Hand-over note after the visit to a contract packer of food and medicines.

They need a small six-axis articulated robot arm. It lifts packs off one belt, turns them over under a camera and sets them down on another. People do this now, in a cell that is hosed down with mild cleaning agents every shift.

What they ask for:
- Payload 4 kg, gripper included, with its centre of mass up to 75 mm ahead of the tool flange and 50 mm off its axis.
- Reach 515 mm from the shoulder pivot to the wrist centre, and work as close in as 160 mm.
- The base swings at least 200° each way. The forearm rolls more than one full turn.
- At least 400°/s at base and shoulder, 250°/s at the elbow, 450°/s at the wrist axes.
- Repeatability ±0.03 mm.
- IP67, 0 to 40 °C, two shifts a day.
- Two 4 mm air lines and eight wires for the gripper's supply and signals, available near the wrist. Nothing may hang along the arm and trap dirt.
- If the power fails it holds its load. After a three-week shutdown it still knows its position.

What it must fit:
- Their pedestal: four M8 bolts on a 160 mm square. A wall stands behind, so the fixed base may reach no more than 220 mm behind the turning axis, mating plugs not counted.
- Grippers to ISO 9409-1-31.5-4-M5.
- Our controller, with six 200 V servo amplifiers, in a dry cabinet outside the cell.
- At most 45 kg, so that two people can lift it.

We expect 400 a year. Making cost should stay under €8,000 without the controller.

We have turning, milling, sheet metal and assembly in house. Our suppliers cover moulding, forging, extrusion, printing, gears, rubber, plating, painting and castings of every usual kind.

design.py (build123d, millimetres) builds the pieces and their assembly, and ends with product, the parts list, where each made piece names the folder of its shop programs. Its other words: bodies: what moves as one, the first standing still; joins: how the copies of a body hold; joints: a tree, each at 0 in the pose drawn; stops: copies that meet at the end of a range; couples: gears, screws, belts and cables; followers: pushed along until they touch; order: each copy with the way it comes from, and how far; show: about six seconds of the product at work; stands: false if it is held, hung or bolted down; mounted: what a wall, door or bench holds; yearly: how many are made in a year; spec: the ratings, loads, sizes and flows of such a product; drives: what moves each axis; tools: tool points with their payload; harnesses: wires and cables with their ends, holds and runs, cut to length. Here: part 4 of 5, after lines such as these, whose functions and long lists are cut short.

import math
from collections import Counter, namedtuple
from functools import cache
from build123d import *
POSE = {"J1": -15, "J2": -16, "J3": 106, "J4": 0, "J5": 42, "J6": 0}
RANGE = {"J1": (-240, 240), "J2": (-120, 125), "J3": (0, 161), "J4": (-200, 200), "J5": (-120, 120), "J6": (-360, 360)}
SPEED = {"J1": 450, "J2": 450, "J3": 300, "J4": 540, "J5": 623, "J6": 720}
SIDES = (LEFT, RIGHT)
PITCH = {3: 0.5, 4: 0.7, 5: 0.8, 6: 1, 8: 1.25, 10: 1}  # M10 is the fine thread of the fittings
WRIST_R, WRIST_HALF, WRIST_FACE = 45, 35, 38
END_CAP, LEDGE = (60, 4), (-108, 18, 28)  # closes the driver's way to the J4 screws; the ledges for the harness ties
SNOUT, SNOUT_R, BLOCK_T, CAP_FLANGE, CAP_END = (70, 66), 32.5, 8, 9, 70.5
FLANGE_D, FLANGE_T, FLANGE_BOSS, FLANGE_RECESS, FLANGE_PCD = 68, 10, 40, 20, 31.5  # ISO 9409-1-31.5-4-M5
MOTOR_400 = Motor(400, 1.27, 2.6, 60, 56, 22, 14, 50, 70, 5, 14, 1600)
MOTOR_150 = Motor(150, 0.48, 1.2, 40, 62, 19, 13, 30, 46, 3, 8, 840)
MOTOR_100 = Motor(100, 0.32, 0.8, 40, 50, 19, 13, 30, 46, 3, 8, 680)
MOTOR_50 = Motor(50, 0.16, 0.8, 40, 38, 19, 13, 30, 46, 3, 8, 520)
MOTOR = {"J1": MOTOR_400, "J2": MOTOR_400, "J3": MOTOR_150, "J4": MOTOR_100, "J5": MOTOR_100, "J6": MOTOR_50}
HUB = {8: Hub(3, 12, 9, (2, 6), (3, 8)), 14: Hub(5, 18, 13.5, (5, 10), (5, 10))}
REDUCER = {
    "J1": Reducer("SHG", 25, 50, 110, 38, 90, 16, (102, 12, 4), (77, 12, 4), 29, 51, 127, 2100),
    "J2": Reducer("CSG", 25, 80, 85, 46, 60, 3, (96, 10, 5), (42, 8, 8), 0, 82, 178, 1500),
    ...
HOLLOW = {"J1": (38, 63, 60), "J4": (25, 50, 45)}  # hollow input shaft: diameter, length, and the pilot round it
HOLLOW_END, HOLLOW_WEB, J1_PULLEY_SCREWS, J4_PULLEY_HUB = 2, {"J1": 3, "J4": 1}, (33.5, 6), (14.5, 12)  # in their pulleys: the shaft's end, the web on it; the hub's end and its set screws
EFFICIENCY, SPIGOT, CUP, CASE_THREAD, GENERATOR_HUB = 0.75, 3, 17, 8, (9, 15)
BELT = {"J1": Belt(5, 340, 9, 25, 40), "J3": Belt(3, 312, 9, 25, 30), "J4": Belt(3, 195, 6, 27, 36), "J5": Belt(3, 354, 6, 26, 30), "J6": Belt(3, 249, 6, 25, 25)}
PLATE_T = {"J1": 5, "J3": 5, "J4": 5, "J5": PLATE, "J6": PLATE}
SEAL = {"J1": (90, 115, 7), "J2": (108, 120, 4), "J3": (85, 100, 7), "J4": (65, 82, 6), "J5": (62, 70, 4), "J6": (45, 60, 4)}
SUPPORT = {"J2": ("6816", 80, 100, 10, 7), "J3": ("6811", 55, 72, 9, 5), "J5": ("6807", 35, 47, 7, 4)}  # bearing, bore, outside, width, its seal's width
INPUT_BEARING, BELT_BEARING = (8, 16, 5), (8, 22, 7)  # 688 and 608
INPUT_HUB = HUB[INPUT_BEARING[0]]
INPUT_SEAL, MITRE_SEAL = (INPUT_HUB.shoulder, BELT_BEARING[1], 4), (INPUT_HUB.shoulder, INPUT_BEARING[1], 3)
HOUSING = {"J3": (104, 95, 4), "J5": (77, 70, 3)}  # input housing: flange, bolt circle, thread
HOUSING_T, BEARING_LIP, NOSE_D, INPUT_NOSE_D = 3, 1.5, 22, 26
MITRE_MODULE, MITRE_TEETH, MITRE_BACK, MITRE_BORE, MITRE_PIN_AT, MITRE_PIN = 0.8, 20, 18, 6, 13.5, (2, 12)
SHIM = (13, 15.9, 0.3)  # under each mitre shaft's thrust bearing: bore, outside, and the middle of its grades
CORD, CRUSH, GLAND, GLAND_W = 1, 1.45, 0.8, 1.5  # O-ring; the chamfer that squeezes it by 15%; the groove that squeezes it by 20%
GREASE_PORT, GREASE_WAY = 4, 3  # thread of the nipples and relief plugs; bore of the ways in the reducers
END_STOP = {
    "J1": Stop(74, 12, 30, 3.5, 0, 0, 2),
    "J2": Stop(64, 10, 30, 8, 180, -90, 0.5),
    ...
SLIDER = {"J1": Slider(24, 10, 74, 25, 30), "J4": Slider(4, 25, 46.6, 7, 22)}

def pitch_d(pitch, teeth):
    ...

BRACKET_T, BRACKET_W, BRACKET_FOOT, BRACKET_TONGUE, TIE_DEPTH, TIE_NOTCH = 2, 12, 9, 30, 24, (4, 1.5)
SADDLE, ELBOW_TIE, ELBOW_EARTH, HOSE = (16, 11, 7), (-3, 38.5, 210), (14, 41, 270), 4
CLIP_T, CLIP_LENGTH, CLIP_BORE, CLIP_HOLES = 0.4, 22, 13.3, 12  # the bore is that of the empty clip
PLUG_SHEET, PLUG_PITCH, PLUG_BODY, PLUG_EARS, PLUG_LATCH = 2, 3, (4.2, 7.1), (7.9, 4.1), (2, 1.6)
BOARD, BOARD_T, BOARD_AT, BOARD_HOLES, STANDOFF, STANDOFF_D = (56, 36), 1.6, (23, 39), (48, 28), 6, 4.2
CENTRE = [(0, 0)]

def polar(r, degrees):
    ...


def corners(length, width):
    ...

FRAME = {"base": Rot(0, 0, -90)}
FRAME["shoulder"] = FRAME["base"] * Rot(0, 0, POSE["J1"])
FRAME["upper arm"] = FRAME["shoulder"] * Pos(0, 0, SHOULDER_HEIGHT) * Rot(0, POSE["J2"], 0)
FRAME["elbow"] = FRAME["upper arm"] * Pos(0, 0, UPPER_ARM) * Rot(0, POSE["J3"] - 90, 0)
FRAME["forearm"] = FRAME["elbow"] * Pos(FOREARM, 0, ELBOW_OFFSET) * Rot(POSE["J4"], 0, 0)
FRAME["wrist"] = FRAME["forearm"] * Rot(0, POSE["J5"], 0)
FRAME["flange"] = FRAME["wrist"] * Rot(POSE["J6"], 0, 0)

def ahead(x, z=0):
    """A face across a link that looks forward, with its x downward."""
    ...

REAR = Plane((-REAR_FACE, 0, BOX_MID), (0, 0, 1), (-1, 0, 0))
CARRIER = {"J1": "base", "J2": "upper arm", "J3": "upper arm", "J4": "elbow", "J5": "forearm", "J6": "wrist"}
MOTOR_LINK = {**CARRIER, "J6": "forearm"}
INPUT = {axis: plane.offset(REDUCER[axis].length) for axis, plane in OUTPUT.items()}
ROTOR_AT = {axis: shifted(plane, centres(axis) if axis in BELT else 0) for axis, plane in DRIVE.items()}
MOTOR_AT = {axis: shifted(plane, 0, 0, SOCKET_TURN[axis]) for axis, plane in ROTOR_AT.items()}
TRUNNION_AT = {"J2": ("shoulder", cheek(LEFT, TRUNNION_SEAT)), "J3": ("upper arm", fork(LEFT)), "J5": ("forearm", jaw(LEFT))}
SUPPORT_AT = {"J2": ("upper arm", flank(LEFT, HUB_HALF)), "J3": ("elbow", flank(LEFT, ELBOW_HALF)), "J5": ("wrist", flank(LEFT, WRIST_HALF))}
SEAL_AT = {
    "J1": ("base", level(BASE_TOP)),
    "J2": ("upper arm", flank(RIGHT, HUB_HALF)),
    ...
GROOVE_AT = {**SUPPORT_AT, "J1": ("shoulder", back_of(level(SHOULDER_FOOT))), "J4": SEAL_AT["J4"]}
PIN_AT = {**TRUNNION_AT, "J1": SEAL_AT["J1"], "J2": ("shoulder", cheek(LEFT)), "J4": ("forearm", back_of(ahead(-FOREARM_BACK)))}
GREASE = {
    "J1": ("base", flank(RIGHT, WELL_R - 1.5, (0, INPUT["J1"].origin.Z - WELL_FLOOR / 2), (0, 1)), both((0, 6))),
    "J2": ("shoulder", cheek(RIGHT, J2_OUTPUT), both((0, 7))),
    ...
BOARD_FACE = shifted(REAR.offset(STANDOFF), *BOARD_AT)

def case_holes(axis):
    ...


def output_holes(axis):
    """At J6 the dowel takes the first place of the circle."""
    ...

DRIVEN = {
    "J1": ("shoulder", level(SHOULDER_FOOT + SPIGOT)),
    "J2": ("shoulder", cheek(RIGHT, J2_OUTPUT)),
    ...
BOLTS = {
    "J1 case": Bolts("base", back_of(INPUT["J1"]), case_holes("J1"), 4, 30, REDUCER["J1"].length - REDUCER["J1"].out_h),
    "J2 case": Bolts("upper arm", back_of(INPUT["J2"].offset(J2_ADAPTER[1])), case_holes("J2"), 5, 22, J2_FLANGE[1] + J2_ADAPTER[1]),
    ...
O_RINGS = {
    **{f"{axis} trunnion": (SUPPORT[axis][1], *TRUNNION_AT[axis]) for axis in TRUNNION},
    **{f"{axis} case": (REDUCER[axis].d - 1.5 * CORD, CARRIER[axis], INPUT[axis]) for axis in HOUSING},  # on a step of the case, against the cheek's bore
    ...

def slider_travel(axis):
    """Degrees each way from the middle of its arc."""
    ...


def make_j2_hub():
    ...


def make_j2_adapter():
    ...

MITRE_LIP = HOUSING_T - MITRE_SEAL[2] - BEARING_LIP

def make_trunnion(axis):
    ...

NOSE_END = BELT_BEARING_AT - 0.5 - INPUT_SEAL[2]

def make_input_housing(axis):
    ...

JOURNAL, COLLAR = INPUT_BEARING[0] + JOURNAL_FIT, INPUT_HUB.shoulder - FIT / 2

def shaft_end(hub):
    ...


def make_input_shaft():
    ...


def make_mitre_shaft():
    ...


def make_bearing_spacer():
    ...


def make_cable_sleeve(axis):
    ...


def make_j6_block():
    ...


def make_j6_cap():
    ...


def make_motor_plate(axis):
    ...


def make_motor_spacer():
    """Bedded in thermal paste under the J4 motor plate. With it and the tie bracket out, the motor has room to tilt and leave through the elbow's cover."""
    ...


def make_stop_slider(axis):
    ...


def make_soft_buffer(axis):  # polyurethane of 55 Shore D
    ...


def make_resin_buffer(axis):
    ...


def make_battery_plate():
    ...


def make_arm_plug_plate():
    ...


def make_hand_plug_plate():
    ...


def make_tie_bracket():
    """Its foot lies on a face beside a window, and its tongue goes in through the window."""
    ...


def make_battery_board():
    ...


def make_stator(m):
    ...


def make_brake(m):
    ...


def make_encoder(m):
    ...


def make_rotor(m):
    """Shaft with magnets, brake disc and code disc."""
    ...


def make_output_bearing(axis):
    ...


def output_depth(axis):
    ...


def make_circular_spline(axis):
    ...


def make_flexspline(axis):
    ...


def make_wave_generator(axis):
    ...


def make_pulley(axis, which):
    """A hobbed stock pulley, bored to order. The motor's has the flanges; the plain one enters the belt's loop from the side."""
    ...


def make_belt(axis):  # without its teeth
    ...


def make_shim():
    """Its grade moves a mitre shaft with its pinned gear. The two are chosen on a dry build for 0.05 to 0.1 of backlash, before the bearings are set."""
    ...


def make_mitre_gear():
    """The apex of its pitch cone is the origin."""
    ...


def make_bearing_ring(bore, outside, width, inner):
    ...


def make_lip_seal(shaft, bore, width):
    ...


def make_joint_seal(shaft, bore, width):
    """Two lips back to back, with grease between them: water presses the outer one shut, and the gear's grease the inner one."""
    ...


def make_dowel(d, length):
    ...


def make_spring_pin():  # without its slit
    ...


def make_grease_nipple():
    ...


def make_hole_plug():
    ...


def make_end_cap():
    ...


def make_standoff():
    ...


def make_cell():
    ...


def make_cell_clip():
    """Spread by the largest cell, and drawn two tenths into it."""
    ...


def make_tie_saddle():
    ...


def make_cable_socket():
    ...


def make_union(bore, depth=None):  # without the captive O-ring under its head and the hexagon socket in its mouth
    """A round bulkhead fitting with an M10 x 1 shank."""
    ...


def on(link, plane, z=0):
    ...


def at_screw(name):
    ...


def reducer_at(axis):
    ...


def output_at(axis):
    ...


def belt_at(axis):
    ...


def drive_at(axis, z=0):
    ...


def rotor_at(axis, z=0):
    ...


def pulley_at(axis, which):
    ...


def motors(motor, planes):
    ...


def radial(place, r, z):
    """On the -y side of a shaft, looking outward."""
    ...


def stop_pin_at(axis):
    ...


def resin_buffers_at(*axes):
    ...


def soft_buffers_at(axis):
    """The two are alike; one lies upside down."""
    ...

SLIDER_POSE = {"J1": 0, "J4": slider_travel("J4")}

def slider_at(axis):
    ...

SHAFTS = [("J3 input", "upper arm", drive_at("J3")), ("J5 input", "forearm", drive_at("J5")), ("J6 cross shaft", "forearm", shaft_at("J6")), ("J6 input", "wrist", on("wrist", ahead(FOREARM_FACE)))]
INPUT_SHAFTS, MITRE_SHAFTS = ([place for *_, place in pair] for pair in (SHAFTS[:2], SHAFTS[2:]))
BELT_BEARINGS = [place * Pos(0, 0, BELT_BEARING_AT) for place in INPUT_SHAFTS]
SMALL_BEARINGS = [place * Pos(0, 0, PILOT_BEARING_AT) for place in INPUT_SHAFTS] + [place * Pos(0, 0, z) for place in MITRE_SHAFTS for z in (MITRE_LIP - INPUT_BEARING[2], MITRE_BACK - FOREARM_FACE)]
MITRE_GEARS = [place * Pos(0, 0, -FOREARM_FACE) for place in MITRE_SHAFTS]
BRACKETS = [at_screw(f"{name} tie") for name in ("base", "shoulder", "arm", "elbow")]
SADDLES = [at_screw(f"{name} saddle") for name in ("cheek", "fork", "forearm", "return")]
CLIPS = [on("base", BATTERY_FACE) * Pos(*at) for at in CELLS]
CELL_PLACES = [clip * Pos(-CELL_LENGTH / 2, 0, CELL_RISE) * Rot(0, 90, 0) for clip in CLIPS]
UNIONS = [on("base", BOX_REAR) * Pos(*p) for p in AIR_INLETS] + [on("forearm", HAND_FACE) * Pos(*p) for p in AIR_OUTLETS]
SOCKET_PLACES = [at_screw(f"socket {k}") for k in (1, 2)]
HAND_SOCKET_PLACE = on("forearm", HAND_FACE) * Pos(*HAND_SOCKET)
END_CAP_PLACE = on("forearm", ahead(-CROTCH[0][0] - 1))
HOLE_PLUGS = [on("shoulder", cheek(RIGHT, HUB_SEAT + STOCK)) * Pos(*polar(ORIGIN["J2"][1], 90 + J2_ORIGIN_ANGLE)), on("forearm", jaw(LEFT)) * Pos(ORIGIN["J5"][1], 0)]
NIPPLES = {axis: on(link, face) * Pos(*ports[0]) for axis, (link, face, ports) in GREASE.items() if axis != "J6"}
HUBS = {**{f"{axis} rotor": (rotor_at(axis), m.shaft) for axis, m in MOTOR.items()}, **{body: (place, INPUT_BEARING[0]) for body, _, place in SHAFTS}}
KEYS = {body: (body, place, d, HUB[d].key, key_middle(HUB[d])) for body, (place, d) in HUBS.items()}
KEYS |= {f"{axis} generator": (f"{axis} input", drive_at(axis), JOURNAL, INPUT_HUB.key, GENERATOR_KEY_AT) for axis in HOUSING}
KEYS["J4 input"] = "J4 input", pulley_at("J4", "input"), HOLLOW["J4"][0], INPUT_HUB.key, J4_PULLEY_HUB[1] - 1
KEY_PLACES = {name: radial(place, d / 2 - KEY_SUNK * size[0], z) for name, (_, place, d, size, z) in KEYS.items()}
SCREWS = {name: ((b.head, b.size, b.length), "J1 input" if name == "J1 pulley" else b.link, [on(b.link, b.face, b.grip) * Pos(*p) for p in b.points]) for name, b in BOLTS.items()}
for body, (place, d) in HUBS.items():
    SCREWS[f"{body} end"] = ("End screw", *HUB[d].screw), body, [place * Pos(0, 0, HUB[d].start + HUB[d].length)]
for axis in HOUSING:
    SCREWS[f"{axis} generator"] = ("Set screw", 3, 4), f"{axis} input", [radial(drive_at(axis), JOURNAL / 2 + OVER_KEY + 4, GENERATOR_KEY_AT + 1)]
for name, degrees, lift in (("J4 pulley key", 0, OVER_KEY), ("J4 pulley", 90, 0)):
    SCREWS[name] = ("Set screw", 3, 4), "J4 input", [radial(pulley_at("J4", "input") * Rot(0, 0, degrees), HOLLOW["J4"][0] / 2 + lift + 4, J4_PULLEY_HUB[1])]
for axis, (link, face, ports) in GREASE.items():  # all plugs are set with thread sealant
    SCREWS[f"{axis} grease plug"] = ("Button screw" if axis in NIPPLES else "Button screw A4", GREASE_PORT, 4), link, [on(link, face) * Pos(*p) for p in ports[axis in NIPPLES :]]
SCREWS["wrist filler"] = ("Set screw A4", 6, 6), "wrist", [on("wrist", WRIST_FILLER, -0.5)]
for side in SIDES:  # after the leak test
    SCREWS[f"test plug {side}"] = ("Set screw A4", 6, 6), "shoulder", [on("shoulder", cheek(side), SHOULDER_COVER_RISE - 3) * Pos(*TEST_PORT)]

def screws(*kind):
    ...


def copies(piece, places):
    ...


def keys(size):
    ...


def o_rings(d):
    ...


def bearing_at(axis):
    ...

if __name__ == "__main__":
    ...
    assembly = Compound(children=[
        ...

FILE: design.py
        *copies(make_brake(MOTOR_150), motors(MOTOR_150, MOTOR_AT)),  # Brake 150 W
        *copies(make_encoder(MOTOR_150), motors(MOTOR_150, MOTOR_AT)),  # Encoder 150 W
        *copies(make_rotor(MOTOR_150), motors(MOTOR_150, ROTOR_AT)),  # Rotor 150 W
        *copies(make_stator(MOTOR_100), motors(MOTOR_100, MOTOR_AT)),  # Stator 100 W
        *copies(make_brake(MOTOR_100), motors(MOTOR_100, MOTOR_AT)),  # Brake 100 W
        *copies(make_encoder(MOTOR_100), motors(MOTOR_100, MOTOR_AT)),  # Encoder 100 W
        *copies(make_rotor(MOTOR_100), motors(MOTOR_100, ROTOR_AT)),  # Rotor 100 W
        *copies(make_stator(MOTOR_50), motors(MOTOR_50, MOTOR_AT)),  # Stator 50 W
        *copies(make_brake(MOTOR_50), motors(MOTOR_50, MOTOR_AT)),  # Brake 50 W
        *copies(make_encoder(MOTOR_50), motors(MOTOR_50, MOTOR_AT)),  # Encoder 50 W
        *copies(make_rotor(MOTOR_50), motors(MOTOR_50, ROTOR_AT)),  # Rotor 50 W
        reducer_at("J1") * make_output_bearing("J1"),  # J1 output bearing-1
        output_at("J1") * make_circular_spline("J1"),  # J1 circular spline-1
        reducer_at("J1") * make_flexspline("J1"),  # J1 flexspline-1
        reducer_at("J1") * make_wave_generator("J1"),  # J1 wave generator-1
        reducer_at("J2") * make_output_bearing("J2"),  # J2 output bearing-1
        reducer_at("J2") * make_circular_spline("J2"),  # J2 circular spline-1
        output_at("J2") * make_flexspline("J2"),  # J2 flexspline-1
        reducer_at("J2") * make_wave_generator("J2"),  # J2 wave generator-1
        reducer_at("J3") * make_output_bearing("J3"),  # J3 output bearing-1
        reducer_at("J3") * make_circular_spline("J3"),  # J3 circular spline-1
        output_at("J3") * make_flexspline("J3"),  # J3 flexspline-1
        reducer_at("J3") * make_wave_generator("J3"),  # J3 wave generator-1
        reducer_at("J4") * make_output_bearing("J4"),  # J4 output bearing-1
        output_at("J4") * make_circular_spline("J4"),  # J4 circular spline-1
        reducer_at("J4") * make_flexspline("J4"),  # J4 flexspline-1
        reducer_at("J4") * make_wave_generator("J4"),  # J4 wave generator-1
        reducer_at("J5") * make_output_bearing("J5"),  # J5 output bearing-1
        reducer_at("J5") * make_circular_spline("J5"),  # J5 circular spline-1
        output_at("J5") * make_flexspline("J5"),  # J5 flexspline-1
        reducer_at("J5") * make_wave_generator("J5"),  # J5 wave generator-1
        reducer_at("J6") * make_output_bearing("J6"),  # J6 output bearing-1
        reducer_at("J6") * make_circular_spline("J6"),  # J6 circular spline-1
        output_at("J6") * make_flexspline("J6"),  # J6 flexspline-1
        reducer_at("J6") * make_wave_generator("J6"),  # J6 wave generator-1
        at_screw("J2 hub") * make_j2_hub(),  # J2 hub-1
        on("upper arm", INPUT["J2"]) * make_j2_adapter(),  # J2 adapter-1
        drive_at("J3") * make_input_housing("J3"),  # J3 input housing-1
        drive_at("J5") * make_input_housing("J5"),  # J5 input housing-1
        at_screw("snout") * make_j6_block(),  # J6 block-1
        on("wrist", ahead(WRIST_FACE + BLOCK_T)) * make_j6_cap(),  # J6 cap-1
        on(*DRIVEN["J6"], -4) * Pos(FLANGE_PCD / 2, 0) * make_dowel(5, 12),  # Dowel-1
        *copies(make_input_shaft(), INPUT_SHAFTS),  # Input shaft
        *copies(make_bearing_ring(*BELT_BEARING, True), BELT_BEARINGS),  # Inner ring 608
        *copies(make_bearing_ring(*BELT_BEARING, False), BELT_BEARINGS),  # Outer ring 608
        *copies(make_lip_seal(*INPUT_SEAL), [place * Pos(0, 0, NOSE_END + INPUT_SEAL[2]) for place in INPUT_SHAFTS]),  # Input shaft seal
        *copies(make_mitre_shaft(), MITRE_SHAFTS),  # Mitre shaft
        *copies(make_mitre_gear(), MITRE_GEARS),  # Mitre gear
        *copies(make_spring_pin(), [radial(place, 0, MITRE_PIN_AT) for place in MITRE_GEARS]),  # Spring pin
        *copies(make_lip_seal(*MITRE_SEAL), [place * Pos(0, 0, HOUSING_T) for place in MITRE_SHAFTS]),  # Mitre shaft seal
        *copies(make_bearing_spacer(), [place * Pos(0, 0, MITRE_BACK + INPUT_BEARING[2]) for place in MITRE_GEARS]),  # Bearing spacer
        *copies(make_shim(), [place * Pos(0, 0, MITRE_LIP) for place in MITRE_SHAFTS]),  # Mitre shim
        *copies(make_bearing_ring(*INPUT_BEARING, True), SMALL_BEARINGS),  # Inner ring 688
        *copies(make_bearing_ring(*INPUT_BEARING, False), SMALL_BEARINGS),  # Outer ring 688
        on(*TRUNNION_AT["J2"]) * make_trunnion("J2"),  # J2 trunnion-1
        bearing_at("J2") * make_bearing_ring(*SUPPORT["J2"][1:4], True),  # Inner ring 6816-1
        bearing_at("J2") * make_bearing_ring(*SUPPORT["J2"][1:4], False),  # Outer ring 6816-1
        on(*SUPPORT_AT["J2"]) * make_joint_seal(*SUPPORT["J2"][1:3], SUPPORT["J2"][4]),  # J2 support seal-1
        on(*TRUNNION_AT["J3"]) * make_trunnion("J3"),  # J3 trunnion-1
        bearing_at("J3") * make_bearing_ring(*SUPPORT["J3"][1:4], True),  # Inner ring 6811-1
        bearing_at("J3") * make_bearing_ring(*SUPPORT["J3"][1:4], False),  # Outer ring 6811-1
        on(*SUPPORT_AT["J3"]) * make_joint_seal(*SUPPORT["J3"][1:3], SUPPORT["J3"][4]),  # J3 support seal-1
        on(*TRUNNION_AT["J5"]) * make_trunnion("J5"),  # J5 trunnion-1
        bearing_at("J5") * make_bearing_ring(*SUPPORT["J5"][1:4], True),  # Inner ring 6807-1
        bearing_at("J5") * make_bearing_ring(*SUPPORT["J5"][1:4], False),  # Outer ring 6807-1
        on(*SUPPORT_AT["J5"]) * make_joint_seal(*SUPPORT["J5"][1:3], SUPPORT["J5"][4]),  # J5 support seal-1
        on(*SEAL_AT["J1"]) * make_joint_seal(*SEAL["J1"]),  # J1 seal-1
        on(*SEAL_AT["J2"]) * make_joint_seal(*SEAL["J2"]),  # J2 seal-1
        on(*SEAL_AT["J3"]) * make_joint_seal(*SEAL["J3"]),  # J3 seal-1
        on(*SEAL_AT["J4"]) * make_joint_seal(*SEAL["J4"]),  # J4 seal-1
        on(*SEAL_AT["J5"]) * make_joint_seal(*SEAL["J5"]),  # J5 seal-1
        on(*SEAL_AT["J6"]) * make_joint_seal(*SEAL["J6"]),  # J6 seal-1
        *o_rings(35),  # O-ring 35
        *o_rings(38),  # O-ring 38
        *o_rings(47),  # O-ring 47
        *o_rings(55),  # O-ring 55
        *o_rings(60),  # O-ring 60
        *o_rings(60.5),  # O-ring 60.5
        *o_rings(68),  # O-ring 68
        *o_rings(80),  # O-ring 80
        *o_rings(83.5),  # O-ring 83.5
        *o_rings(85),  # O-ring 85
        *o_rings(108),  # O-ring 108
        *copies(make_grease_nipple(), NIPPLES.values()),  # Grease nipple
        *copies(make_hole_plug(), HOLE_PLUGS),  # Hole plug
        END_CAP_PLACE * make_end_cap(),  # End cap-1
        stop_pin_at("J1") * make_dowel(*END_STOP["J1"][1:3]),  # Stop pin 12-1
        *copies(make_dowel(*END_STOP["J2"][1:3]), map(stop_pin_at, ("J2", "J3"))),  # Stop pin 10
        stop_pin_at("J4") * make_dowel(*END_STOP["J4"][1:3]),  # Stop pin 4-1
        stop_pin_at("J5") * make_dowel(*END_STOP["J5"][1:3]),  # Stop pin 6-1
        slider_at("J1") * make_stop_slider("J1"),  # J1 stop slider-1
        slider_at("J4") * make_stop_slider("J4"),  # J4 stop slider-1
        *copies(make_soft_buffer("J1"), soft_buffers_at("J1")),  # J1 buffer
        *copies(make_soft_buffer("J4"), soft_buffers_at("J4")),  # J4 buffer
        *copies(make_resin_buffer("J2"), resin_buffers_at("J2", "J3")),  # Arm buffer
        *copies(make_resin_buffer("J5"), resin_buffers_at("J5")),  # Wrist buffer
        rotor_at("J1") * make_motor_plate("J1"),  # Base motor plate-1
        rotor_at("J3") * make_motor_plate("J3"),  # Arm motor plate-1
        rotor_at("J4") * make_motor_plate("J4"),  # Elbow motor plate-1
        rotor_at("J4", PLATE_T["J4"]) * make_motor_spacer(),  # Motor spacer-1
        *copies(make_motor_plate("J5"), [rotor_at("J5"), rotor_at("J6")]),  # Wrist motor plate
        pulley_at("J1", "motor") * make_pulley("J1", "motor"),  # J1 motor pulley-1
        pulley_at("J1", "input") * make_pulley("J1", "input"),  # J1 input pulley-1
        pulley_at("J3", "motor") * make_pulley("J3", "motor"),  # J3 motor pulley-1
        pulley_at("J3", "input") * make_pulley("J3", "input"),  # J3 input pulley-1
        pulley_at("J4", "motor") * make_pulley("J4", "motor"),  # J4 motor pulley-1
        pulley_at("J4", "input") * make_pulley("J4", "input"),  # J4 input pulley-1
        pulley_at("J5", "motor") * make_pulley("J5", "motor"),  # J5 motor pulley-1
        pulley_at("J5", "input") * make_pulley("J5", "input"),  # J5 input pulley-1
        pulley_at("J6", "motor") * make_pulley("J6", "motor"),  # J6 motor pulley-1
        pulley_at("J6", "input") * make_pulley("J6", "input"),  # J6 input pulley-1
        *keys(INPUT_HUB.key),  # Key 2x6
        *keys(HUB[MOTOR_400.shaft].key),  # Key 5x10
        belt_at("J1") * make_belt("J1"),  # J1 belt-1
        belt_at("J3") * make_belt("J3"),  # J3 belt-1
        belt_at("J4") * make_belt("J4"),  # J4 belt-1
        belt_at("J5") * make_belt("J5"),  # J5 belt-1
        belt_at("J6") * make_belt("J6"),  # J6 belt-1
        on(*DRIVEN["J1"]) * make_cable_sleeve("J1"),  # J1 cable sleeve-1
        on(*DRIVEN["J4"]) * make_cable_sleeve("J4"),  # J4 cable sleeve-1
        *copies(make_tie_bracket(), BRACKETS),  # Tie bracket
        *copies(make_tie_saddle(), SADDLES),  # Tie saddle
        at_screw("arm plugs") * make_arm_plug_plate(),  # Arm plug plate-1
        at_screw("hand plug") * make_hand_plug_plate(),  # Hand plug plate-1
        SOCKET_PLACES[0] * make_cable_socket(),  # Power socket-1
        SOCKET_PLACES[1] * make_cable_socket(),  # Signal socket-1
        *copies(make_union(HOSE), UNIONS),  # Air union
        HAND_SOCKET_PLACE * make_union(6, 4),  # Hand socket-1
        on("base", REAR) * make_battery_plate(),  # Battery plate-1
        *copies(make_cell_clip(), CLIPS),  # Cell clip
        *copies(make_cell(), CELL_PLACES),  # Cell
        *copies(make_standoff(), [on("base", BOARD_FACE, -STANDOFF) * Pos(*p) for p in corners(*BOARD_HOLES)]),  # Standoff
        on("base", BOARD_FACE) * make_battery_board(),  # Battery board-1
        *screws("Button screw", 3, 6),  # Button screw M3x6
        *screws("Button screw", 3, 10),  # Button screw M3x10
        *screws("Button screw", 4, 4),  # Button screw M4x4
        *screws("Button screw", 4, 6),  # Button screw M4x6
        *screws("Button screw", 4, 8),  # Button screw M4x8
        *screws("Button screw", 4, 10),  # Button screw M4x10
        *screws("Button screw A4", 4, 4),  # Button screw A4 M4x4
        *screws("Button screw A4", 4, 10),  # Button screw A4 M4x10
        *screws("Cap screw", 3, 8),  # Cap screw M3x8
        *screws("Cap screw", 3, 10),  # Cap screw M3x10
        *screws("Cap screw", 3, 14),  # Cap screw M3x14
        *screws("Cap screw", 3, 22),  # Cap screw M3x22
        *screws("Cap screw", 4, 8),  # Cap screw M4x8
        *screws("Cap screw", 4, 10),  # Cap screw M4x10
        *screws("Cap screw", 4, 12),  # Cap screw M4x12
        *screws("Cap screw", 4, 16),  # Cap screw M4x16
        *screws("Cap screw", 4, 30),  # Cap screw M4x30
        *screws("Cap screw", 5, 10),  # Cap screw M5x10
        *screws("Cap screw", 5, 14),  # Cap screw M5x14
        *screws("Cap screw", 5, 22),  # Cap screw M5x22
        *screws("Cap screw", 6, 16),  # Cap screw M6x16
        *screws("Cap screw", 8, 16),  # Cap screw M8x16
        *screws("Cap screw A4", 3, 8),  # Cap screw A4 M3x8
        *screws("Cap screw A4", 4, 12),  # Cap screw A4 M4x12
        *screws("Cap screw A4", 4, 16),  # Cap screw A4 M4x16
        *screws("Cap screw A4", 4, 20),  # Cap screw A4 M4x20
        *screws("End screw", 3, 8),  # End screw M3x8
        *screws("End screw", 5, 10),  # End screw M5x10
        *screws("Hex screw A4", 4, 6),  # Hex screw A4 M4x6
        *screws("Hex screw A4", 4, 10),  # Hex screw A4 M4x10
        *screws("Hex screw A4", 4, 16),  # Hex screw A4 M4x16
        *screws("Hex screw A4", 4, 25),  # Hex screw A4 M4x25
        *screws("Sealing screw A4", 4, 16),  # Sealing screw A4 M4x16
        *screws("Set screw", 3, 4),  # Set screw M3x4
        *screws("Set screw A4", 6, 6),  # Set screw A4 M6x6
        *screws("Washer screw", 4, 10),  # Washer screw M4x10
        *screws("Washer screw", 4, 12),  # Washer screw M4x12
        *screws("Washer screw", 4, 20),  # Washer screw M4x20
    ])


# ---------------------------------------------------------------- names of the copies
def numbered(kinds):
    """Names for the copies in each set, given each set's piece and count."""
    seen, names = Counter(), {}
    for key, (piece, count) in kinds.items():
        names[key] = [f"{piece}-{seen[piece] + k}" for k in range(1, count + 1)]
        seen[piece] += count
    return names


SCREW_NAMES = numbered({name: ("{} M{}x{}".format(*kind), len(places)) for name, (kind, _, places) in SCREWS.items()})
PULLEY_NAMES = {(axis, which): f"{axis} {which} pulley-1" for axis in BELT for which in ("motor", "input")}
KEY_NAMES = numbered({name: ("Key {}x{}".format(*size), 1) for name, (*_, size, _) in KEYS.items()})
NIPPLE_NAMES = numbered({axis: ("Grease nipple", 1) for axis in NIPPLES})
PIN_NAMES = numbered({axis: (f"Stop pin {stop.pin}", 1) for axis, stop in END_STOP.items()})
BUFFER_NAMES = numbered({"J1": ("J1 buffer", 2), "J2": ("Arm buffer", 2), "J3": ("Arm buffer", 2), "J4": ("J4 buffer", 2), "J5": ("Wrist buffer", 2)})
O_RING_NAMES = numbered({name: (f"O-ring {d}", 1) for name, (d, _, _) in O_RINGS.items()})
MOTOR_PARTS, REDUCER_PARTS = {"Stator": 0.55, "Brake": 0.22, "Encoder": 0.05, "Rotor": 0.18}, {"output bearing": 0.19, "circular spline": 0.35, "flexspline": 0.29, "wave generator": 0.17}
MOTOR_NAMES = {axis: [f"{part} {names[0]}" for part in MOTOR_PARTS] for axis, names in numbered({axis: (f"{m.watts} W", 1) for axis, m in MOTOR.items()}).items()}
REDUCER_NAMES = {axis: [f"{axis} {part}-1" for part in REDUCER_PARTS] for axis in REDUCER}
PLATE_NAMES = {"J1": "Base motor plate-1", "J3": "Arm motor plate-1", "J4": "Elbow motor plate-1", "J5": "Wrist motor plate-1", "J6": "Wrist motor plate-2"}


def several(piece, *numbers):
    return [f"{piece}-{k}" for k in numbers]


# ---------------------------------------------------------------- pieces
PAINT = "#b3b7af paint"
GASKETS = {"Bottom": "Base", "Box": "Connector box", "Hood": "Motor hood", "Deck": "Shoulder", "Shoulder": "Shoulder cover", "Arm": "Arm cover", "Elbow": "Elbow cover", "Forearm": "Forearm cover", "Lid": "Forearm", "Hand plate": "Forearm"}  # and what each is stuck to
PAIRED = ("Shoulder", "Arm", "Forearm")
STANDARD = {"Cap": ("ISO4762", "12.9"), "Button": ("ISO7380", "10.9"), "Hex": ("ISO4017", "8.8"), "Set": ("ISO4026", "45H")}
WASHERED = {"End": "button head screw {} with captive washer", "Washer": "socket cap screw {} with captive washer", "Sealing": "hexagon screw {} A4 with captive FKM-faced sealing washer"}


def made(material, finish, *names):
    return {name: {"folder": name.lower().replace(" ", "_"), "material": material, "finish": finish} for name in names}


def threads(d, points, start, end, male=False):
    return [{"male": male, "d": d, "pitch": PITCH[d], "from": [x, y, start], "to": [x, y, end]} for x, y in points]


def radial_threads(angles, inner, outer, z):
    return [{"male": False, "d": 3, "pitch": PITCH[3], **{key: [*(round(v, 2) for v in polar(r, a)), z] for key, r in (("from", outer), ("to", inner))}} for a in angles]


def lip_seal(*sizes, lips="two opposed lips"):  # narrow sections, made to order
    return {"bought": "radial shaft seal {} x {} x {} FKM, {}".format(*sizes, lips), "material": "rubber FKM", "finish": "black rubber", "grams": round((sizes[1] ** 2 - sizes[0] ** 2) * sizes[2] / 700, 1)}


pieces = {
    **made("aluminium A356", PAINT, "Base", "Shoulder", "Upper arm", "Elbow", "Forearm", "Wrist", "Connector box", "Motor hood", "Shoulder cover", "Arm cover", "Elbow cover", "Forearm cover"),
    **made("aluminium 6061-T6", PAINT, "J6 block", "J6 cap", "Hand plate"),
    **made("aluminium 6061-T6", "aluminium", "J2 adapter", "J3 input housing", "J5 input housing"),
    **made("aluminium 5052-H32", "aluminium", "Arm motor plate", "Elbow motor plate", "Motor spacer"),
    **made("stainless steel 303", "stainless steel", "Tool flange", "J2 trunnion", "J3 trunnion", "J5 trunnion"),
    **made("stainless steel 304", "stainless steel", "J1 stop slider", "J4 stop slider"),
    **made("steel C45", "blackened steel", "Input shaft", "Mitre shaft", "Bearing spacer"),
    **made("steel C45", "nickel steel", "J2 hub"),
    **made("stainless steel 304", PAINT, "Bottom plate", "Deck lid", "Forearm lid"),
    **made("mild steel S235", "zinc steel", "Base motor plate", "Wrist motor plate", "Battery plate", "Arm plug plate", "Hand plug plate", "Tie bracket"),
    **made("acetal (POM)", "white plastic", "J1 cable sleeve", "J4 cable sleeve", "Arm buffer", "Wrist buffer"),
    **made("acetal (POM)", "#c8bca8 plastic", "J2 stop"),
    **made("rubber", "#b9822f plastic", "J1 buffer", "J4 buffer"),  # polyurethane, AU
    **made("silicone", "#8d918b plastic", "Heat pad"),
    **made("foam", "#8d918b plastic", *(f"{name} gasket" for name in GASKETS)),  # closed-cell EPDM
    **made("FR4", "green plastic", "Battery board"),
    **{f"{axis} seal": lip_seal(*sizes) for axis, sizes in SEAL.items()},
    "Input shaft seal": lip_seal(*INPUT_SEAL, lips="one lip"),
    "Mitre shaft seal": lip_seal(*MITRE_SEAL, lips="one lip"),
    **{f"O-ring {d}": {"bought": f"O-ring {d} x {CORD} FKM", "material": "rubber FKM", "finish": "black rubber"} for d, _, _ in O_RINGS.values()},
    **{f"{ring} ring {number}": {"bought": f"BEARING {number} 2RS C3"} for ring in ("Inner", "Outer") for number in (608, 688)},
    "Mitre gear": {"bought": f"hardened mitre gear, module {MITRE_MODULE}, {MITRE_TEETH} teeth", "material": "steel", "finish": "blackened steel", "grams": 11},
    "Mitre shim": {"bought": "shim ring {} x {}, graded from 0.05 to 0.6 in steps of 0.05".format(*SHIM), "material": "steel", "finish": "steel", "grams": 0.2},
    "Spring pin": {"bought": "slotted spring pin ISO 8752, {} x {}".format(*MITRE_PIN), "material": "steel", "finish": "blackened steel", "grams": 0.2},
    **{f"Key {w}x{l}": {"bought": f"parallel key DIN 6885 A, {w} x {w} x {l}", "material": "steel", "finish": "steel", "grams": round(w * w * l / 140, 1)} for w, l in (hub.key for hub in HUB.values())},
    **{f"Stop pin {stop.pin}": {"bought": f"hardened stainless pull dowel ISO 8735, {stop.pin} m6 x {stop.length}", "material": "stainless steel 420", "finish": "stainless steel", "grams": round(stop.pin**2 * stop.length / 170)} for stop in END_STOP.values()},
    "Grease nipple": {"bought": f"flush grease nipple DIN 3405 M{GREASE_PORT}", "material": "steel", "finish": "zinc steel", "grams": 1, "threads": threads(GREASE_PORT, CENTRE, 0, -GREASE_PORT, True)},
    "Hole plug": {"bought": "push-in sealing plug for a 4 mm hole", "material": "rubber EPDM", "finish": "black rubber", "grams": 0.2},
    "End cap": {"bought": "rubber-covered bore end cap {} x {} FKM".format(*END_CAP), "material": "rubber FKM", "finish": "#8d918b plastic", "grams": 18},
    "Dowel": {"bought": "ISO2338 5x12"},  # m6 in an H7 hole, set with retaining compound
    "Standoff": {"bought": f"STANDOFF M3x{STANDOFF}"},  # self-clinching, drawn without its serrated head
    "Cell": {"bought": "lithium primary cell ER6 3.6 V 2 Ah with leads", "finish": "#5b3f8f plastic", "grams": 17},
    "Tie saddle": {"bought": "screw-down cable tie saddle M4", "material": "PA6", "finish": "white plastic", "grams": 1},
    "Cell clip": {"bought": f"spring clip for an AA cell, {CLIP_T} mm stainless strip, free bore {CLIP_BORE}", "material": "spring steel", "finish": "stainless steel", "grams": 3, "flexible": True},
    "Power socket": {"bought": "flange receptacle, 36 contacts and 2 leading earth contacts, 500 V 10 A, key A, IP67", "finish": "zinc steel", "grams": 110},
    "Signal socket": {"bought": "flange receptacle, 38 contacts, 50 V 2 A, key B, IP67", "finish": "zinc steel", "grams": 110},
    "Air union": {"bought": "push-in bulkhead union M10x1 with O-ring, for 4 mm hose", "finish": "stainless steel", "grams": 8, "threads": threads(10, CENTRE, 0, -8, True)},
    "Hand socket": {"bought": "panel socket M10x1 with O-ring, 8 contacts, 30 V 1.5 A, IP67, with leads", "finish": "stainless steel", "grams": 8, "threads": threads(10, CENTRE, 0, -8, True)},
}
for (head, d, length), _, _ in SCREWS.values():
    size, (shape, _, *stainless) = f"M{d}x{length}", head.split()
    if shape in STANDARD:
        standard, grade = STANDARD[shape]
        pieces[f"{head} {size}"] = {"bought": f"{standard} {size} {'A4' if stainless else grade}", "finish": "stainless steel" if stainless else "zinc steel"}
    else:
        pieces[f"{head} {size}"] = {"bought": WASHERED[shape].format(size), "material": "stainless steel 316" if stainless else "steel", "finish": "stainless steel" if stainless else "zinc steel", "grams": round(d * d * (length + 2 * d) / 105, 1), "threads": threads(d, CENTRE, 0, -length, True)}
for m in set(MOTOR.values()):
    for part, share in MOTOR_PARTS.items():
        finish = {"Rotor": "steel", "Encoder": "#7a1f1f plastic", "Brake": "dark grey paint"}.get(part, "black paint")
        pieces[f"{part} {m.watts} W"] = {"bought": f"built-in AC servo motor 200 V {m.watts} W {m.torque} N m 6000 rpm (6900 for moments) with shaft seal, keyway, 24 V holding brake and absolute encoder", "finish": finish, "grams": round(share * m.grams)}
    hub = HUB[m.shaft]
    pieces[f"Rotor {m.watts} W"]["threads"] = threads(hub.screw[0], CENTRE, shaft_end(hub), shaft_end(hub) - hub.screw[1] - 0.7)

for axis, unit in REDUCER.items():
    for part, share in REDUCER_PARTS.items():
        pieces[f"{axis} {part}"] = {"bought": f"strain wave reducer {unit.kind}-{unit.size}-{unit.ratio} with crossed roller bearing", "material": "steel", "finish": "steel", "grams": round(share * unit.grams)}
    pieces[f"{axis} {'circular spline' if unit.bore else 'flexspline'}"]["threads"] = threads(unit.out[2], output_holes(axis), 0, output_depth(axis))
    if axis in ("J3", "J5", "J6"):
        pieces[f"{axis} circular spline"]["threads"] = threads(unit.case[2], case_holes(axis), unit.length, unit.length - CASE_THREAD)
    if axis in HOUSING:
        pieces[f"{axis} wave generator"]["threads"] = radial_threads([-90], JOURNAL / 2, INPUT_NOSE_D / 2, unit.length - sum(GENERATOR_HUB) / 2)
pieces["J1 wave generator"]["threads"] = threads(3, BOLTS["J1 pulley"].points, HOLLOW["J1"][1], HOLLOW["J1"][1] - CASE_THREAD)
pieces["J2 flexspline"]["threads"] += threads(GREASE_PORT, GREASE["J2"][2], 0, CASE_THREAD)
for axis, (number, bore, outside, width, seal) in SUPPORT.items():
    pieces[f"{axis} support seal"] = lip_seal(bore, outside, seal)
    for ring, share in (("Inner", 0.35), ("Outer", 0.65)):
        pieces[f"{ring} ring {number}"] = {"bought": f"ball bearing {number}-2RS {bore} x {outside} x {width}", "material": "steel", "finish": "steel", "grams": round(share * (outside**2 - bore**2) * width / 240)}
for axis, b in BELT.items():
    pieces[f"{axis} belt"] = {"bought": f"toothed belt HTD {b.length}-{b.pitch}M-{b.width}", "material": "rubber CR", "finish": "black rubber", "grams": round(b.length * b.width * b.pitch / 1300)}
    for which, teeth, kind in (("motor", b.motor_teeth, "flanged"), ("input", b.input_teeth, "plain")):
        grams = round(pitch_d(b.pitch, teeth) ** 2 * (b.width + 3) / 550)
        pieces[f"{axis} {which} pulley"] = {"bought": f"{kind} timing pulley HTD {teeth}-{b.pitch}M-{b.width}, bored to order", "material": "aluminium 7075-T6", "finish": "aluminium", "grams": grams}
pieces["J4 input pulley"]["threads"] = radial_threads([-90, 0], HOLLOW["J4"][0] / 2, HOLLOW["J4"][0] / 2 + 4, J4_PULLEY_HUB[1])

# ---------------------------------------------------------------- bodies, joints and drives
bodies = {
    "base": ["Base-1"],
    "shoulder": ["Shoulder-1", "Deck lid-1", "Deck gasket-1", "J2 stop-1", "J2 hub-1", "J1 cable sleeve-1", "Tie bracket-2", "Tie saddle-1", "Hole plug-1", *several("Shoulder cover", 1, 2), *several("Shoulder gasket", 1, 2)],
    "upper arm": ["Upper arm-1", "J2 adapter-1", "J3 input housing-1", "Arm plug plate-1", "Tie bracket-3", "Tie saddle-2", *several("Arm cover", 1, 2), *several("Arm gasket", 1, 2)],
    "elbow": ["Elbow-1", "Elbow cover-1", "Elbow gasket-1", "Motor spacer-1", "Tie bracket-4"],
    "forearm": ["Forearm-1", "Forearm lid-1", "Lid gasket-1", "Hand plate-1", "Hand plate gasket-1", "Hand socket-1", "Hand plug plate-1", "Mitre shim-1", "J5 input housing-1", "J4 cable sleeve-1", *several("Tie saddle", 3, 4), "Hole plug-2", "End cap-1", *several("Air union", 3, 4), *several("Forearm cover", 1, 2), *several("Forearm gasket", 1, 2)],
    "wrist": ["Wrist-1", "J6 block-1", "J6 cap-1", "Mitre shim-2"],
    "flange": ["Tool flange-1", "Dowel-1"],
    **{f"{axis} rotor": [names[3]] for axis, names in MOTOR_NAMES.items()},
    "J1 input": [],
    "J3 input": ["Input shaft-1"],
    "J4 input": [],
    "J5 input": ["Input shaft-2"],
    "J6 cross shaft": ["Mitre shaft-1", "Mitre gear-1", "Spring pin-1", "Bearing spacer-1"],
    "J6 input": ["Mitre shaft-2", "Mitre gear-2", "Spring pin-2", "Bearing spacer-2"],
}
CASTING = {link: bodies[link][0] for link in FRAME}
LINKS = dict(zip(POSE, zip(FRAME, list(FRAME)[1:])))
AXIS = {"J1": (0, 0, 1), "J2": (0, 1, 0), "J3": (0, 1, 0), "J4": (1, 0, 0), "J5": (0, 1, 0), "J6": (1, 0, 0)}


def point(place, *local):
    return [round(v, 3) for v in (place * Pos(*local or (0, 0, 0))).position]


def way(place, *local):
    return [round(v, 6) for v in (place * Pos(*local or (0, 0, 1))).position - place.position]


def hinge(name, link, place):
    return {"name": name, "type": "hinge", "on": link, "moves": name, "at": point(place), "axis": way(place)}


joints, couples, drives, followers, stops = [], [], [], [], []
joins = [["Heat pad-1", "Motor hood-1", "glue"], ["Dowel-1", "Tool flange-1", "press"], ["End cap-1", "Forearm-1", "press"], ["Hole plug-1", "Shoulder-1", "press"], ["Hole plug-2", "Forearm-1", "press"]]
joins += [[name, "Battery plate-1", "press"] for name in several("Standoff", 1, 2, 3, 4)] + [[f"Cell-{k}", f"Cell clip-{k}", "clamp"] for k in (1, 2, 3)]
joins += [[f"{name} gasket-{k}", f"{seat}-{k}", "glue"] for name, seat in GASKETS.items() for k in (1, 2)[: 1 + (name in PAIRED)]]
joins += [[f"Spring pin-{k}", f"Mitre {part}-{k}", "press"] for k in (1, 2) for part in ("shaft", "gear")]
for axis, (parent, child) in LINKS.items():
    unit, motor, belt = REDUCER[axis], MOTOR[axis], BELT.get(axis)
    bearing, spline, flexspline, generator = REDUCER_NAMES[axis]
    fixed, output = (flexspline, spline) if unit.bore else (spline, flexspline)
    fast = f"{axis} input" if belt else f"{axis} rotor"
    bodies[CARRIER[axis]] += [bearing, fixed]
    bodies[DRIVEN[axis][0]].append(output)
    bodies[fast].append(generator)
    bodies[MOTOR_LINK[axis]] += MOTOR_NAMES[axis][:3]
    bodies[SEAL_AT[axis][0]].append(f"{axis} seal-1")
    joins.append([f"{axis} seal-1", "J6 cap-1" if axis == "J6" else CASTING[SEAL_AT[axis][0]], "press"])
    along = way(FRAME[child], *AXIS[axis])
    joints.append({"name": axis, "type": "hinge", "on": parent, "moves": child, "at": point(reducer_at(axis)), "axis": along, "range": [end - POSE[axis] for end in RANGE[axis]]})
    joints.append({**hinge(fast, CARRIER[axis], reducer_at(axis)), "axis": along})
    ratio = unit.ratio + bool(unit.bore)  # one more where the circular spline is the output
    couples.append({"follows": fast, "drive": axis, "ratio": ratio * (1 if unit.bore or axis == "J2" else -1), "between": [generator, output], "unit": True})
    if belt:
        if axis == "J6":  # the cross shaft runs in the forearm's trunnion, on the J5 axis; its turn is counted from the wrist, which carries its mating gear
            joints.append(hinge(fast := "J6 cross shaft", "wrist", drive_at("J6")))
            couples.append({"follows": fast, "drive": "J6 input", "ratio": -1, "between": several("Mitre gear", 1, 2)})
        bodies[fast].append(PULLEY_NAMES[axis, "input"])
        bodies[f"{axis} rotor"].append(PULLEY_NAMES[axis, "motor"])
        bodies[MOTOR_LINK[axis]] += [PLATE_NAMES[axis], f"{axis} belt-1"]
        joints.append({**hinge(f"{axis} rotor", MOTOR_LINK[axis], on(MOTOR_LINK[axis], ROTOR_AT[axis])), "axis": joints[-1]["axis"]})
        couples.append({"follows": f"{axis} rotor", "drive": fast, "between": [PULLEY_NAMES[axis, "motor"], PULLEY_NAMES[axis, "input"]], "belt": f"{axis} belt-1"})
        ratio *= belt.input_teeth / belt.motor_teeth
    torque = motor.torque * ratio * EFFICIENCY
    drives.append({"joint": axis, "by": MOTOR_NAMES[axis][::3], "rated": round(min(torque, unit.rated), 1), "peak": round(min(3 * torque, unit.peak), 1), "speed": SPEED[axis], "brake": True})
drives[-1]["with"] = "J5"  # its belt and mitre gears pass the wrist's pitch axis
# The outer rings of the support bearings are pressed home and also set with retaining compound, since aluminium grows away from them when warm.
for axis, (number, *_) in SUPPORT.items():
    inner, outer, link = f"Inner ring {number}-1", f"Outer ring {number}-1", SUPPORT_AT[axis][0]
    bodies[TRUNNION_AT[axis][0]] += [f"{axis} trunnion-1", inner]
    bodies[link] += [outer, f"{axis} support seal-1"]
    joins += [[outer, CASTING[link], "press"], [f"{axis} support seal-1", CASTING[link], "press"]]
# The small bearings are tight on their shafts only; their outer rings slide in, and are set with retaining compound unless they float.
HOUSINGS = ["J3 input housing-1", "J5 input housing-1", "J5 trunnion-1", "J6 block-1"]
SHAFT_SEALS = several("Input shaft seal", 1, 2) + several("Mitre shaft seal", 1, 2)
SHAFT_BEARINGS = [[[f"{ring} ring {name}" for ring in ("Inner", "Outer")] for name in pair] for pair in (("608-1", "688-1"), ("608-2", "688-2"), ("688-3", "688-4"), ("688-5", "688-6"))]
for (body, link, _), housing, seal, pair in zip(SHAFTS, HOUSINGS, SHAFT_SEALS, SHAFT_BEARINGS):
    bodies[link].append(seal)
    joins.append([seal, housing, "press"])
    for k, (inner, outer) in enumerate(pair):
        floats = k and body[:2] in HOUSING
        bodies[body].append(inner)
        bodies[DRIVEN[body[:2]][0] if floats else link].append(outer)
        joins += [[inner, bodies[body][0], "press"]] + [[outer, housing, "glue"]] * (not floats)
for axis, stop in END_STOP.items():  # the pins are set with retaining compound, which seals their holes
    link, plane = GROOVE_AT[axis]
    bodies[PIN_AT[axis][0]] += PIN_NAMES[axis]
    joins.append([*PIN_NAMES[axis], CASTING[PIN_AT[axis][0]], "press"])
    bodies[link] += BUFFER_NAMES[axis]
    joins += [[name, CASTING[link], "glue" if axis in SLIDER else "press"] for name in BUFFER_NAMES[axis]]
    if axis in SLIDER:
        name, ends = f"{axis} stop slider", [round(side * slider_travel(axis) - SLIDER_POSE[axis], 2) for side in (-1, 1)]
        bodies[name] = [f"{name}-1"]
        joints.append({**hinge(name, link, on(link, plane)), "range": ends})
        followers.append({"joint": name, "between": [f"{name}-1", *PIN_NAMES[axis]], "pushed": True})
        stops += [{"joint": name, "at": end, "between": [f"{name}-1", buffer]} for end, buffer in zip(ends, BUFFER_NAMES[axis])]
for name, (body, *_) in KEYS.items():
    bodies[body] += KEY_NAMES[name]
for axis, names in NIPPLE_NAMES.items():
    bodies[GREASE[axis][0]] += names
for name, (_, body, _) in SCREWS.items():
    bodies[body] += SCREW_NAMES[name]
for name, (_, link, _) in O_RINGS.items():
    bodies[link] += O_RING_NAMES[name]


# ---------------------------------------------------------------- order of assembly
def put(names, place=None, travel=40):
    """Copies come down the z axis of a place, or up it if the travel is negative."""
    step = {"put": [names] if isinstance(names, str) else names}
    return step if place is None else {**step, "from": way(place, 0, 0, math.copysign(1, travel)), "travel": abs(travel)}


def screw(name, sunk=12):
    (_, _, length), _, places = SCREWS[name]
    return put(SCREW_NAMES[name], places[0], length + sunk)


def o_ring(name, travel=20):
    return put(O_RING_NAMES[name], on(*O_RINGS[name][1:]), travel)


def group(name, *steps):
    return {"group": name, "steps": list(steps)}


def moved_in(name, link, *moves):
    return {"put": [name], "path": [way(FRAME[link], *move) for move in moves]}


def key(name):
    return put(KEY_NAMES[name], KEY_PLACES[name], 4)


def hub_steps(body, copy):
    return [key(body), put(copy, HUBS[body][0], 20), screw(f"{body} end")]


def belt_step(axis):  # the endless belt is bent over the flange of the motor's pulley
    return {"put": [f"{axis} belt-1"], "in_place": "threaded"}


def motor_group(axis):
    """At J1, where the drive lies deep inside the casting, the belt is hung on the motor's pulley at the bench."""
    steps = [put(PLATE_NAMES[axis]), put(MOTOR_NAMES[axis], drive_at(axis), -30), screw(f"{axis} motor"), *hub_steps(f"{axis} rotor", PULLEY_NAMES[axis, "motor"])]
    return group(f"{axis} motor", *steps, *[belt_step(axis)] * (axis == "J1"))


def grease_steps(axis):
    return [put(NIPPLE_NAMES[axis], NIPPLES[axis], 15), screw(f"{axis} grease plug")]


def pin_step(axis):
    return put(PIN_NAMES[axis], on(*PIN_AT[axis]), 30)


def support_steps(axis):
    number, place = SUPPORT[axis][0], on(*SUPPORT_AT[axis])
    return [put(CASTING[SUPPORT_AT[axis][0]]), put([f"Inner ring {number}-1", f"Outer ring {number}-1"], place), put(f"{axis} support seal-1", place), put(BUFFER_NAMES[axis], place, 20), put(f"{axis} seal-1", on(*SEAL_AT[axis]))]


def mitre_steps(k):
    """Bearings, gear and shim go on the shaft first; the housing slides over them, and the seal closes it."""
    (body, _, place), (first, second) = SHAFTS[k], SHAFT_BEARINGS[k]
    shaft, gear, pin, spacer = bodies[body][:4]
    return [put(shaft), *(put(names, place, -40) for names in (first, spacer, second, gear)), put(pin, radial(place, 0, 0), 20), put(f"Mitre shim-{k - 1}", place, 20), put(HOUSINGS[k], place, 50), put(SHAFT_SEALS[k], place, 20)]


def fork_steps(axis, k):
    """A flat reducer on its input housing goes in through the right cheek; its output is screwed from the left."""
    place, (first, second), (*unit, generator) = drive_at(axis), SHAFT_BEARINGS[k], REDUCER_NAMES[axis]
    shaft = [put(bodies[f"{axis} input"][0]), put(first, place, 20), put(HOUSINGS[k], place, 30), put(SHAFT_SEALS[k], place, -25)]
    gear = [key(f"{axis} generator"), put(generator, place, -30), screw(f"{axis} generator", 30), put(second, place, -15)]
    case = [o_ring(f"{axis} housing", 30), o_ring(f"{axis} case", -30), put(unit, place, -30), screw(f"{axis} case")]
    return [group(f"{axis} reducer", *shaft, *gear, *case, *grease_steps(axis)), put(f"@{axis} reducer", place, 60), screw(f"{axis} housing"), screw(f"{axis} output"), pin_step(axis)]


def side_motor_steps(axis):
    """The belt goes on from the open side, and is tensioned by the slots of the motor plate."""
    shaft = "J6 cross shaft" if axis == "J6" else f"{axis} input"
    return [motor_group(axis), put(f"@{axis} motor", drive_at(axis), 110), screw(f"{axis} plate"), *hub_steps(shaft, PULLEY_NAMES[axis, "input"]), belt_step(axis)]


def lid_steps(name, gasket, lid):
    return [put(gasket, at_screw(name)), put(lid, at_screw(name), 60), screw(name)]


def cover_steps(name, gasket, cover, *fittings):
    return [group(name, put(cover), put(gasket, at_screw(name), -20), *fittings), put(f"@{name}", at_screw(name), 60), screw(name)]


def holder_steps(name, copy):
    return [put(copy, at_screw(name)), screw(name)]


EARTH_SCREWS = [name for name in BOLTS if "earth" in name]
order = [
    put("Base-1"), pin_step("J1"), *holder_steps("base tie", "Tie bracket-1"),
    put(REDUCER_NAMES["J1"], FRAME["base"], 80), screw("J1 case"), put("J1 seal-1", FRAME["base"]), *grease_steps("J1"),
    motor_group("J1"), moved_in("@J1 motor", "base", (0, 44, 0), (0, 0, -170)), put(PULLEY_NAMES["J1", "input"], drive_at("J1"), -160), screw("J1 pulley"), screw("J1 plate"),
    put("J1 cable sleeve-1", FRAME["base"], 80), put("J1 stop slider-1", FRAME["base"]),
    group("shoulder", put("Shoulder-1"), put(BUFFER_NAMES["J1"], on(*GROOVE_AT["J1"]), 20), o_ring("J1 output")), put("@shoulder", FRAME["base"]), screw("J1 output"),
    *holder_steps("shoulder tie", "Tie bracket-2"), *holder_steps("cheek saddle", "Tie saddle-1"), *holder_steps("J2 stop", "J2 stop-1"), *lid_steps("deck lid", "Deck gasket-1", "Deck lid-1"),
    group("upper arm", *support_steps("J2")), put("@upper arm", FRAME["upper arm"], 180),
    group("J2 motor", put(MOTOR_NAMES["J2"]), key("J2 rotor")),
    group("J2 drive", put("J2 adapter-1"), o_ring("J2 adapter", -20), o_ring("J2 motor"), put("@J2 motor", reducer_at("J2")), screw("J2 motor"),
          o_ring("J2 case", 30), *hub_steps("J2 rotor", REDUCER_NAMES["J2"][3])[1:], put(REDUCER_NAMES["J2"][:3], reducer_at("J2"), -30), *grease_steps("J2")),
    put("@J2 drive", reducer_at("J2"), -170), screw("J2 case"), o_ring("J2 hub"), *holder_steps("J2 hub", "J2 hub-1"), screw("J2 output"),
    o_ring("J2 trunnion"), *holder_steps("J2 trunnion", "J2 trunnion-1"), pin_step("J2"),
    group("elbow", *support_steps("J3")), put("@elbow", FRAME["elbow"], 140), *fork_steps("J3", 0),
    o_ring("J3 trunnion"), *holder_steps("J3 trunnion", "J3 trunnion-1"), *side_motor_steps("J3"),
    group("J4 reducer", put(REDUCER_NAMES["J4"]), key("J4 input"), put(PULLEY_NAMES["J4", "input"], drive_at("J4"), -20), screw("J4 pulley key"), screw("J4 pulley")),
    put("@J4 reducer", reducer_at("J4"), -70), screw("J4 case"), *grease_steps("J4"), put(BUFFER_NAMES["J4"], reducer_at("J4"), -20),
    put("J4 seal-1", reducer_at("J4"), -20), put("J4 cable sleeve-1", reducer_at("J4"), -70), put("J4 stop slider-1", reducer_at("J4"), -20),
    group("forearm", put("Forearm-1"), pin_step("J4"), o_ring("J4 output")), put("@forearm", reducer_at("J4"), -30), screw("J4 output", 240), put("End cap-1", END_CAP_PLACE, 120),
    motor_group("J4"), {**moved_in("@J4 motor", "elbow", (-6, 0, 1), (-18, 0, 13), (-14, 0, 38), (-60, 0, 60)), "turn": {"at": point(FRAME["elbow"], 78, 0, 16), "axis": way(FRAME["elbow"], 0, 1, 0), "angle": 14}},
    belt_step("J4"), moved_in("Motor spacer-1", "elbow", (0, 0, 45), (-110, 0, 0)), screw("J4 plate"),
    group("wrist", *support_steps("J5")), put("@wrist", reducer_at("J4"), -110), *fork_steps("J5", 1),
    group("cross shaft", *mitre_steps(2)), o_ring("J5 trunnion"), put("@cross shaft", drive_at("J6"), 60), screw("J5 trunnion"),
    group("J6 reducer", *mitre_steps(3), *hub_steps("J6 input", REDUCER_NAMES["J6"][3]), put(REDUCER_NAMES["J6"][:3], reducer_at("J6"), -30), screw("J6 case")),
    o_ring("J6 block"), put("@J6 reducer", at_screw("snout"), 60),
    group("J6 cap", put("J6 cap-1"), o_ring("J6 cap")), put("@J6 cap", at_screw("snout")), screw("snout"), put("J6 seal-1", at_screw("snout")), screw("J6 grease plug"), screw("wrist filler"),
    group("tool flange", put("Tool flange-1"), put("Dowel-1", reducer_at("J6"))), put("@tool flange", at_screw("snout")), screw("J6 output"),
    *side_motor_steps("J6"), *side_motor_steps("J5"),
    *holder_steps("arm tie", "Tie bracket-3"), *holder_steps("elbow tie", "Tie bracket-4"), *holder_steps("fork saddle", "Tie saddle-2"), *holder_steps("forearm saddle", "Tie saddle-3"), *holder_steps("return saddle", "Tie saddle-4"),
    *holder_steps("arm plugs", "Arm plug plate-1"), *holder_steps("hand plug", "Hand plug plate-1"),
    group("hand plate", put("Hand plate-1"), put([*several("Air union", 3, 4), "Hand socket-1"], UNIONS[2])), *lid_steps("hand plate", "Hand plate gasket-1", "@hand plate"),
    group("batteries", put("Battery plate-1"), put(several("Standoff", 1, 2, 3, 4), at_screw("board"), -15), *holder_steps("board", "Battery board-1"),
          *holder_steps("cell clips", several("Cell clip", 1, 2, 3)), put(several("Cell", 1, 2, 3), CLIPS[0], 30)),
    *map(screw, EARTH_SCREWS), *holder_steps("battery plate", "@batteries"), *(put(f"Hole plug-{k}", place, 15) for k, place in enumerate(HOLE_PLUGS, 1)),
    *cover_steps("connector box", "Box gasket-1", "Connector box-1", o_ring("socket 1"), *holder_steps("socket 1", "Power socket-1"), o_ring("socket 2"), *holder_steps("socket 2", "Signal socket-1"), put(several("Air union", 1, 2), UNIONS[0])),
    *cover_steps("motor hood", "Hood gasket-1", "Motor hood-1", put("Heat pad-1", at_screw("motor hood"), -50)),
    *lid_steps("bottom plate", "Bottom gasket-1", "Bottom plate-1"), screw("bonding screw"),
    *cover_steps("elbow cover", "Elbow gasket-1", "Elbow cover-1"), *lid_steps("forearm lid", "Lid gasket-1", "Forearm lid-1"),
]
for k, side in enumerate(SIDES, 1):
    for limb in PAIRED:
        order += cover_steps(f"{limb.lower()} cover {side}", f"{limb} gasket-{k}", f"{limb} cover-{k}")
    order += [screw(f"nose screw {side}"), screw(f"test plug {side}")]

# ---------------------------------------------------------------- wiring
# The controller stands in a cabinet of its own, with the six amplifiers and the two-channel stop circuit, which cuts the drives and the brake supply.
#   200 V three-phase, an amplifier for each motor: 2.6 A (7.8 A peak) at J1 and J2, 1.2 A (3.6 A peak) at J3, 0.8 A (2.4 A peak) at J4 to J6; power socket to each motor's power plug
#   24 V from the controller's brake outputs: 0.3 A a brake; power socket to pins 5 and 6 of the same plugs
#   5 V from the amplifiers, 0.1 A an encoder, with a serial pair back to each; signal socket to the encoder plugs
#   3.6 V from three cells through the battery board, 50 uA an encoder, keeps the turn counts; pins 6 and 7 of the encoder plugs
#   24 V, 0.5 A and six signal lines for the hand; signal socket to the hand socket. Two 4 mm hoses bring its air.
#   Earth: two leading contacts to the base; from there, a wire to each link that holds 200 V; and a wire in each motor plug. Every ring (DIN 46234, 0.5 to 1 mm2) has one wire and its own screw
# Each encoder has a screened cable of its own. All other wires are loose, fine-stranded and insulated for 600 V, and tied only at the ends of each twisting length.
# The connector box has its own harness, soldered at the bench, with a service loop to four plug pairs in the battery plate.
# With those parted, a new J1 belt passes over the arm's harness; the forearm's plugs pass the J4 sleeve one by one.
POWER_PINS = [("U", "red"), ("V", "white"), ("W", "black"), ("PE", "green-yellow"), ("BK+", "orange"), ("BK-", "brown")]
ENCODER_PINS = [("5V", "red"), ("GND", "black"), ("SD+", "blue"), ("SD-", "violet"), ("FG", "screen")]
HAND_PINS = [("24V", "brown"), ("COM", "blue"), ("IN1", "white"), ("IN2", "green"), ("IN3", "yellow"), ("IN4", "grey"), ("OUT1", "pink"), ("OUT2", "red")]


def via(link, *places, plane=Plane.XY):
    return [point(on(link, plane), *place) for place in places]


def wire_end(copy, by, place, z, out=-1):
    return {"on": copy, "by": by, "at": point(place, 0, 0, z), "out": way(place, 0, 0, out), "row": way(place, 1, 0, 0)}


def tie_on_bracket(k, bundle):
    place = BRACKETS[k - 1]
    return {"tie": f"Tie bracket-{k}", "at": point(place, BRACKET_FOOT + BRACKET_T + bundle / 2, 0, -TIE_DEPTH), "along": way(place)}


def tie_on_saddle(k, bundle):
    place = SADDLES[k - 1]
    return {"tie": f"Tie saddle-{k}", "at": point(place, 0, 0, SADDLE[2] + bundle / 2), "along": way(place, 1, 0, 0)}


def breakout(link, at, along):
    return {"at": point(FRAME[link], *at), "along": way(FRAME[link], *along)}


def twisted(*run):
    return {"via": list(run), "cover": "twisted"}


def braided(*run):
    return {"via": list(run), "cover": "braid"}


def earth_ring(name):
    place = at_screw(name)
    return {"on": SCREW_NAMES[name][0], "by": "ring M4", "at": point(place), "out": way(place, 1, 0, 0), "row": way(place), "mm2": 1}


def panel_plug(plate, bolts, plug, out):
    """The arm harness's half of a pair that is latched in a plate."""
    at, contacts = plug
    return wire_end(plate, f"Micro-Fit 2x{contacts}", at_screw(bolts) * Pos(*at) * Rot(0, 0, 90), PLUG_SHEET / 2, out)


def mate_of(name):
    """The other half of a plug pair in the arm's harness."""
    return {**ends[name], "out": [-v for v in ends[name]["out"]], "mates": f"Arm.{name}"}


def loose(pins, size, start, end):
    """Wires for pins of (net, colour, amps), between two ends, each with the number of its first pin."""
    return [[net, f"{start[0]}.{start[1] + n}", f"{end[0]}.{end[1] + n}", f"{size} PTFE flex 600 V {colour}", amps] for n, (net, colour, amps) in enumerate(pins)]


def motor_wires(axis, start, end):
    pins = [(net if net == "PE" else f"{axis} {net}", colour, MOTOR[axis].amps if n < 3 else 0.3 * (n > 3)) for n, (net, colour) in enumerate(POWER_PINS)]
    return loose(pins, "AWG22" if MOTOR[axis] == MOTOR_400 else "AWG26", start, end)


def hand_wires(start, end):
    return loose([(f"HAND {net}", colour, 0.5 if n < 2 else 0.1) for n, (net, colour) in enumerate(HAND_PINS)], "AWG28", start, end)


def battery_wires(plus, minus, end):
    return [[net, pin, f"{end}.{n}", f"AWG28 PTFE flex 600 V {colour}", 0.001] for net, pin, n, colour in (("BAT", plus, 6, "yellow"), ("0V", minus, 7, "grey"))]


def encoder_cable(axis, start, end):
    cores = [[f"{axis} {net}", str(start[1] + n), str(end[1] + n), colour, 0.1 if n < 2 else 0.02] for n, (net, colour) in enumerate(ENCODER_PINS)]
    return {"kind": "4x0.08 screened twisted-pair torsion robot cable, FEP 600 V", "d": ENCODER_CABLE, "from": start[0], "to": end[0], "cores": cores}


WIRED = "@batteries"  # the step at which the harness is plugged in all through the arm
ENCODER_CABLE, MOTOR_PLUG, ENCODER_PLUG = 2.6, "Micro-Fit 2x3", "JST GH 7"
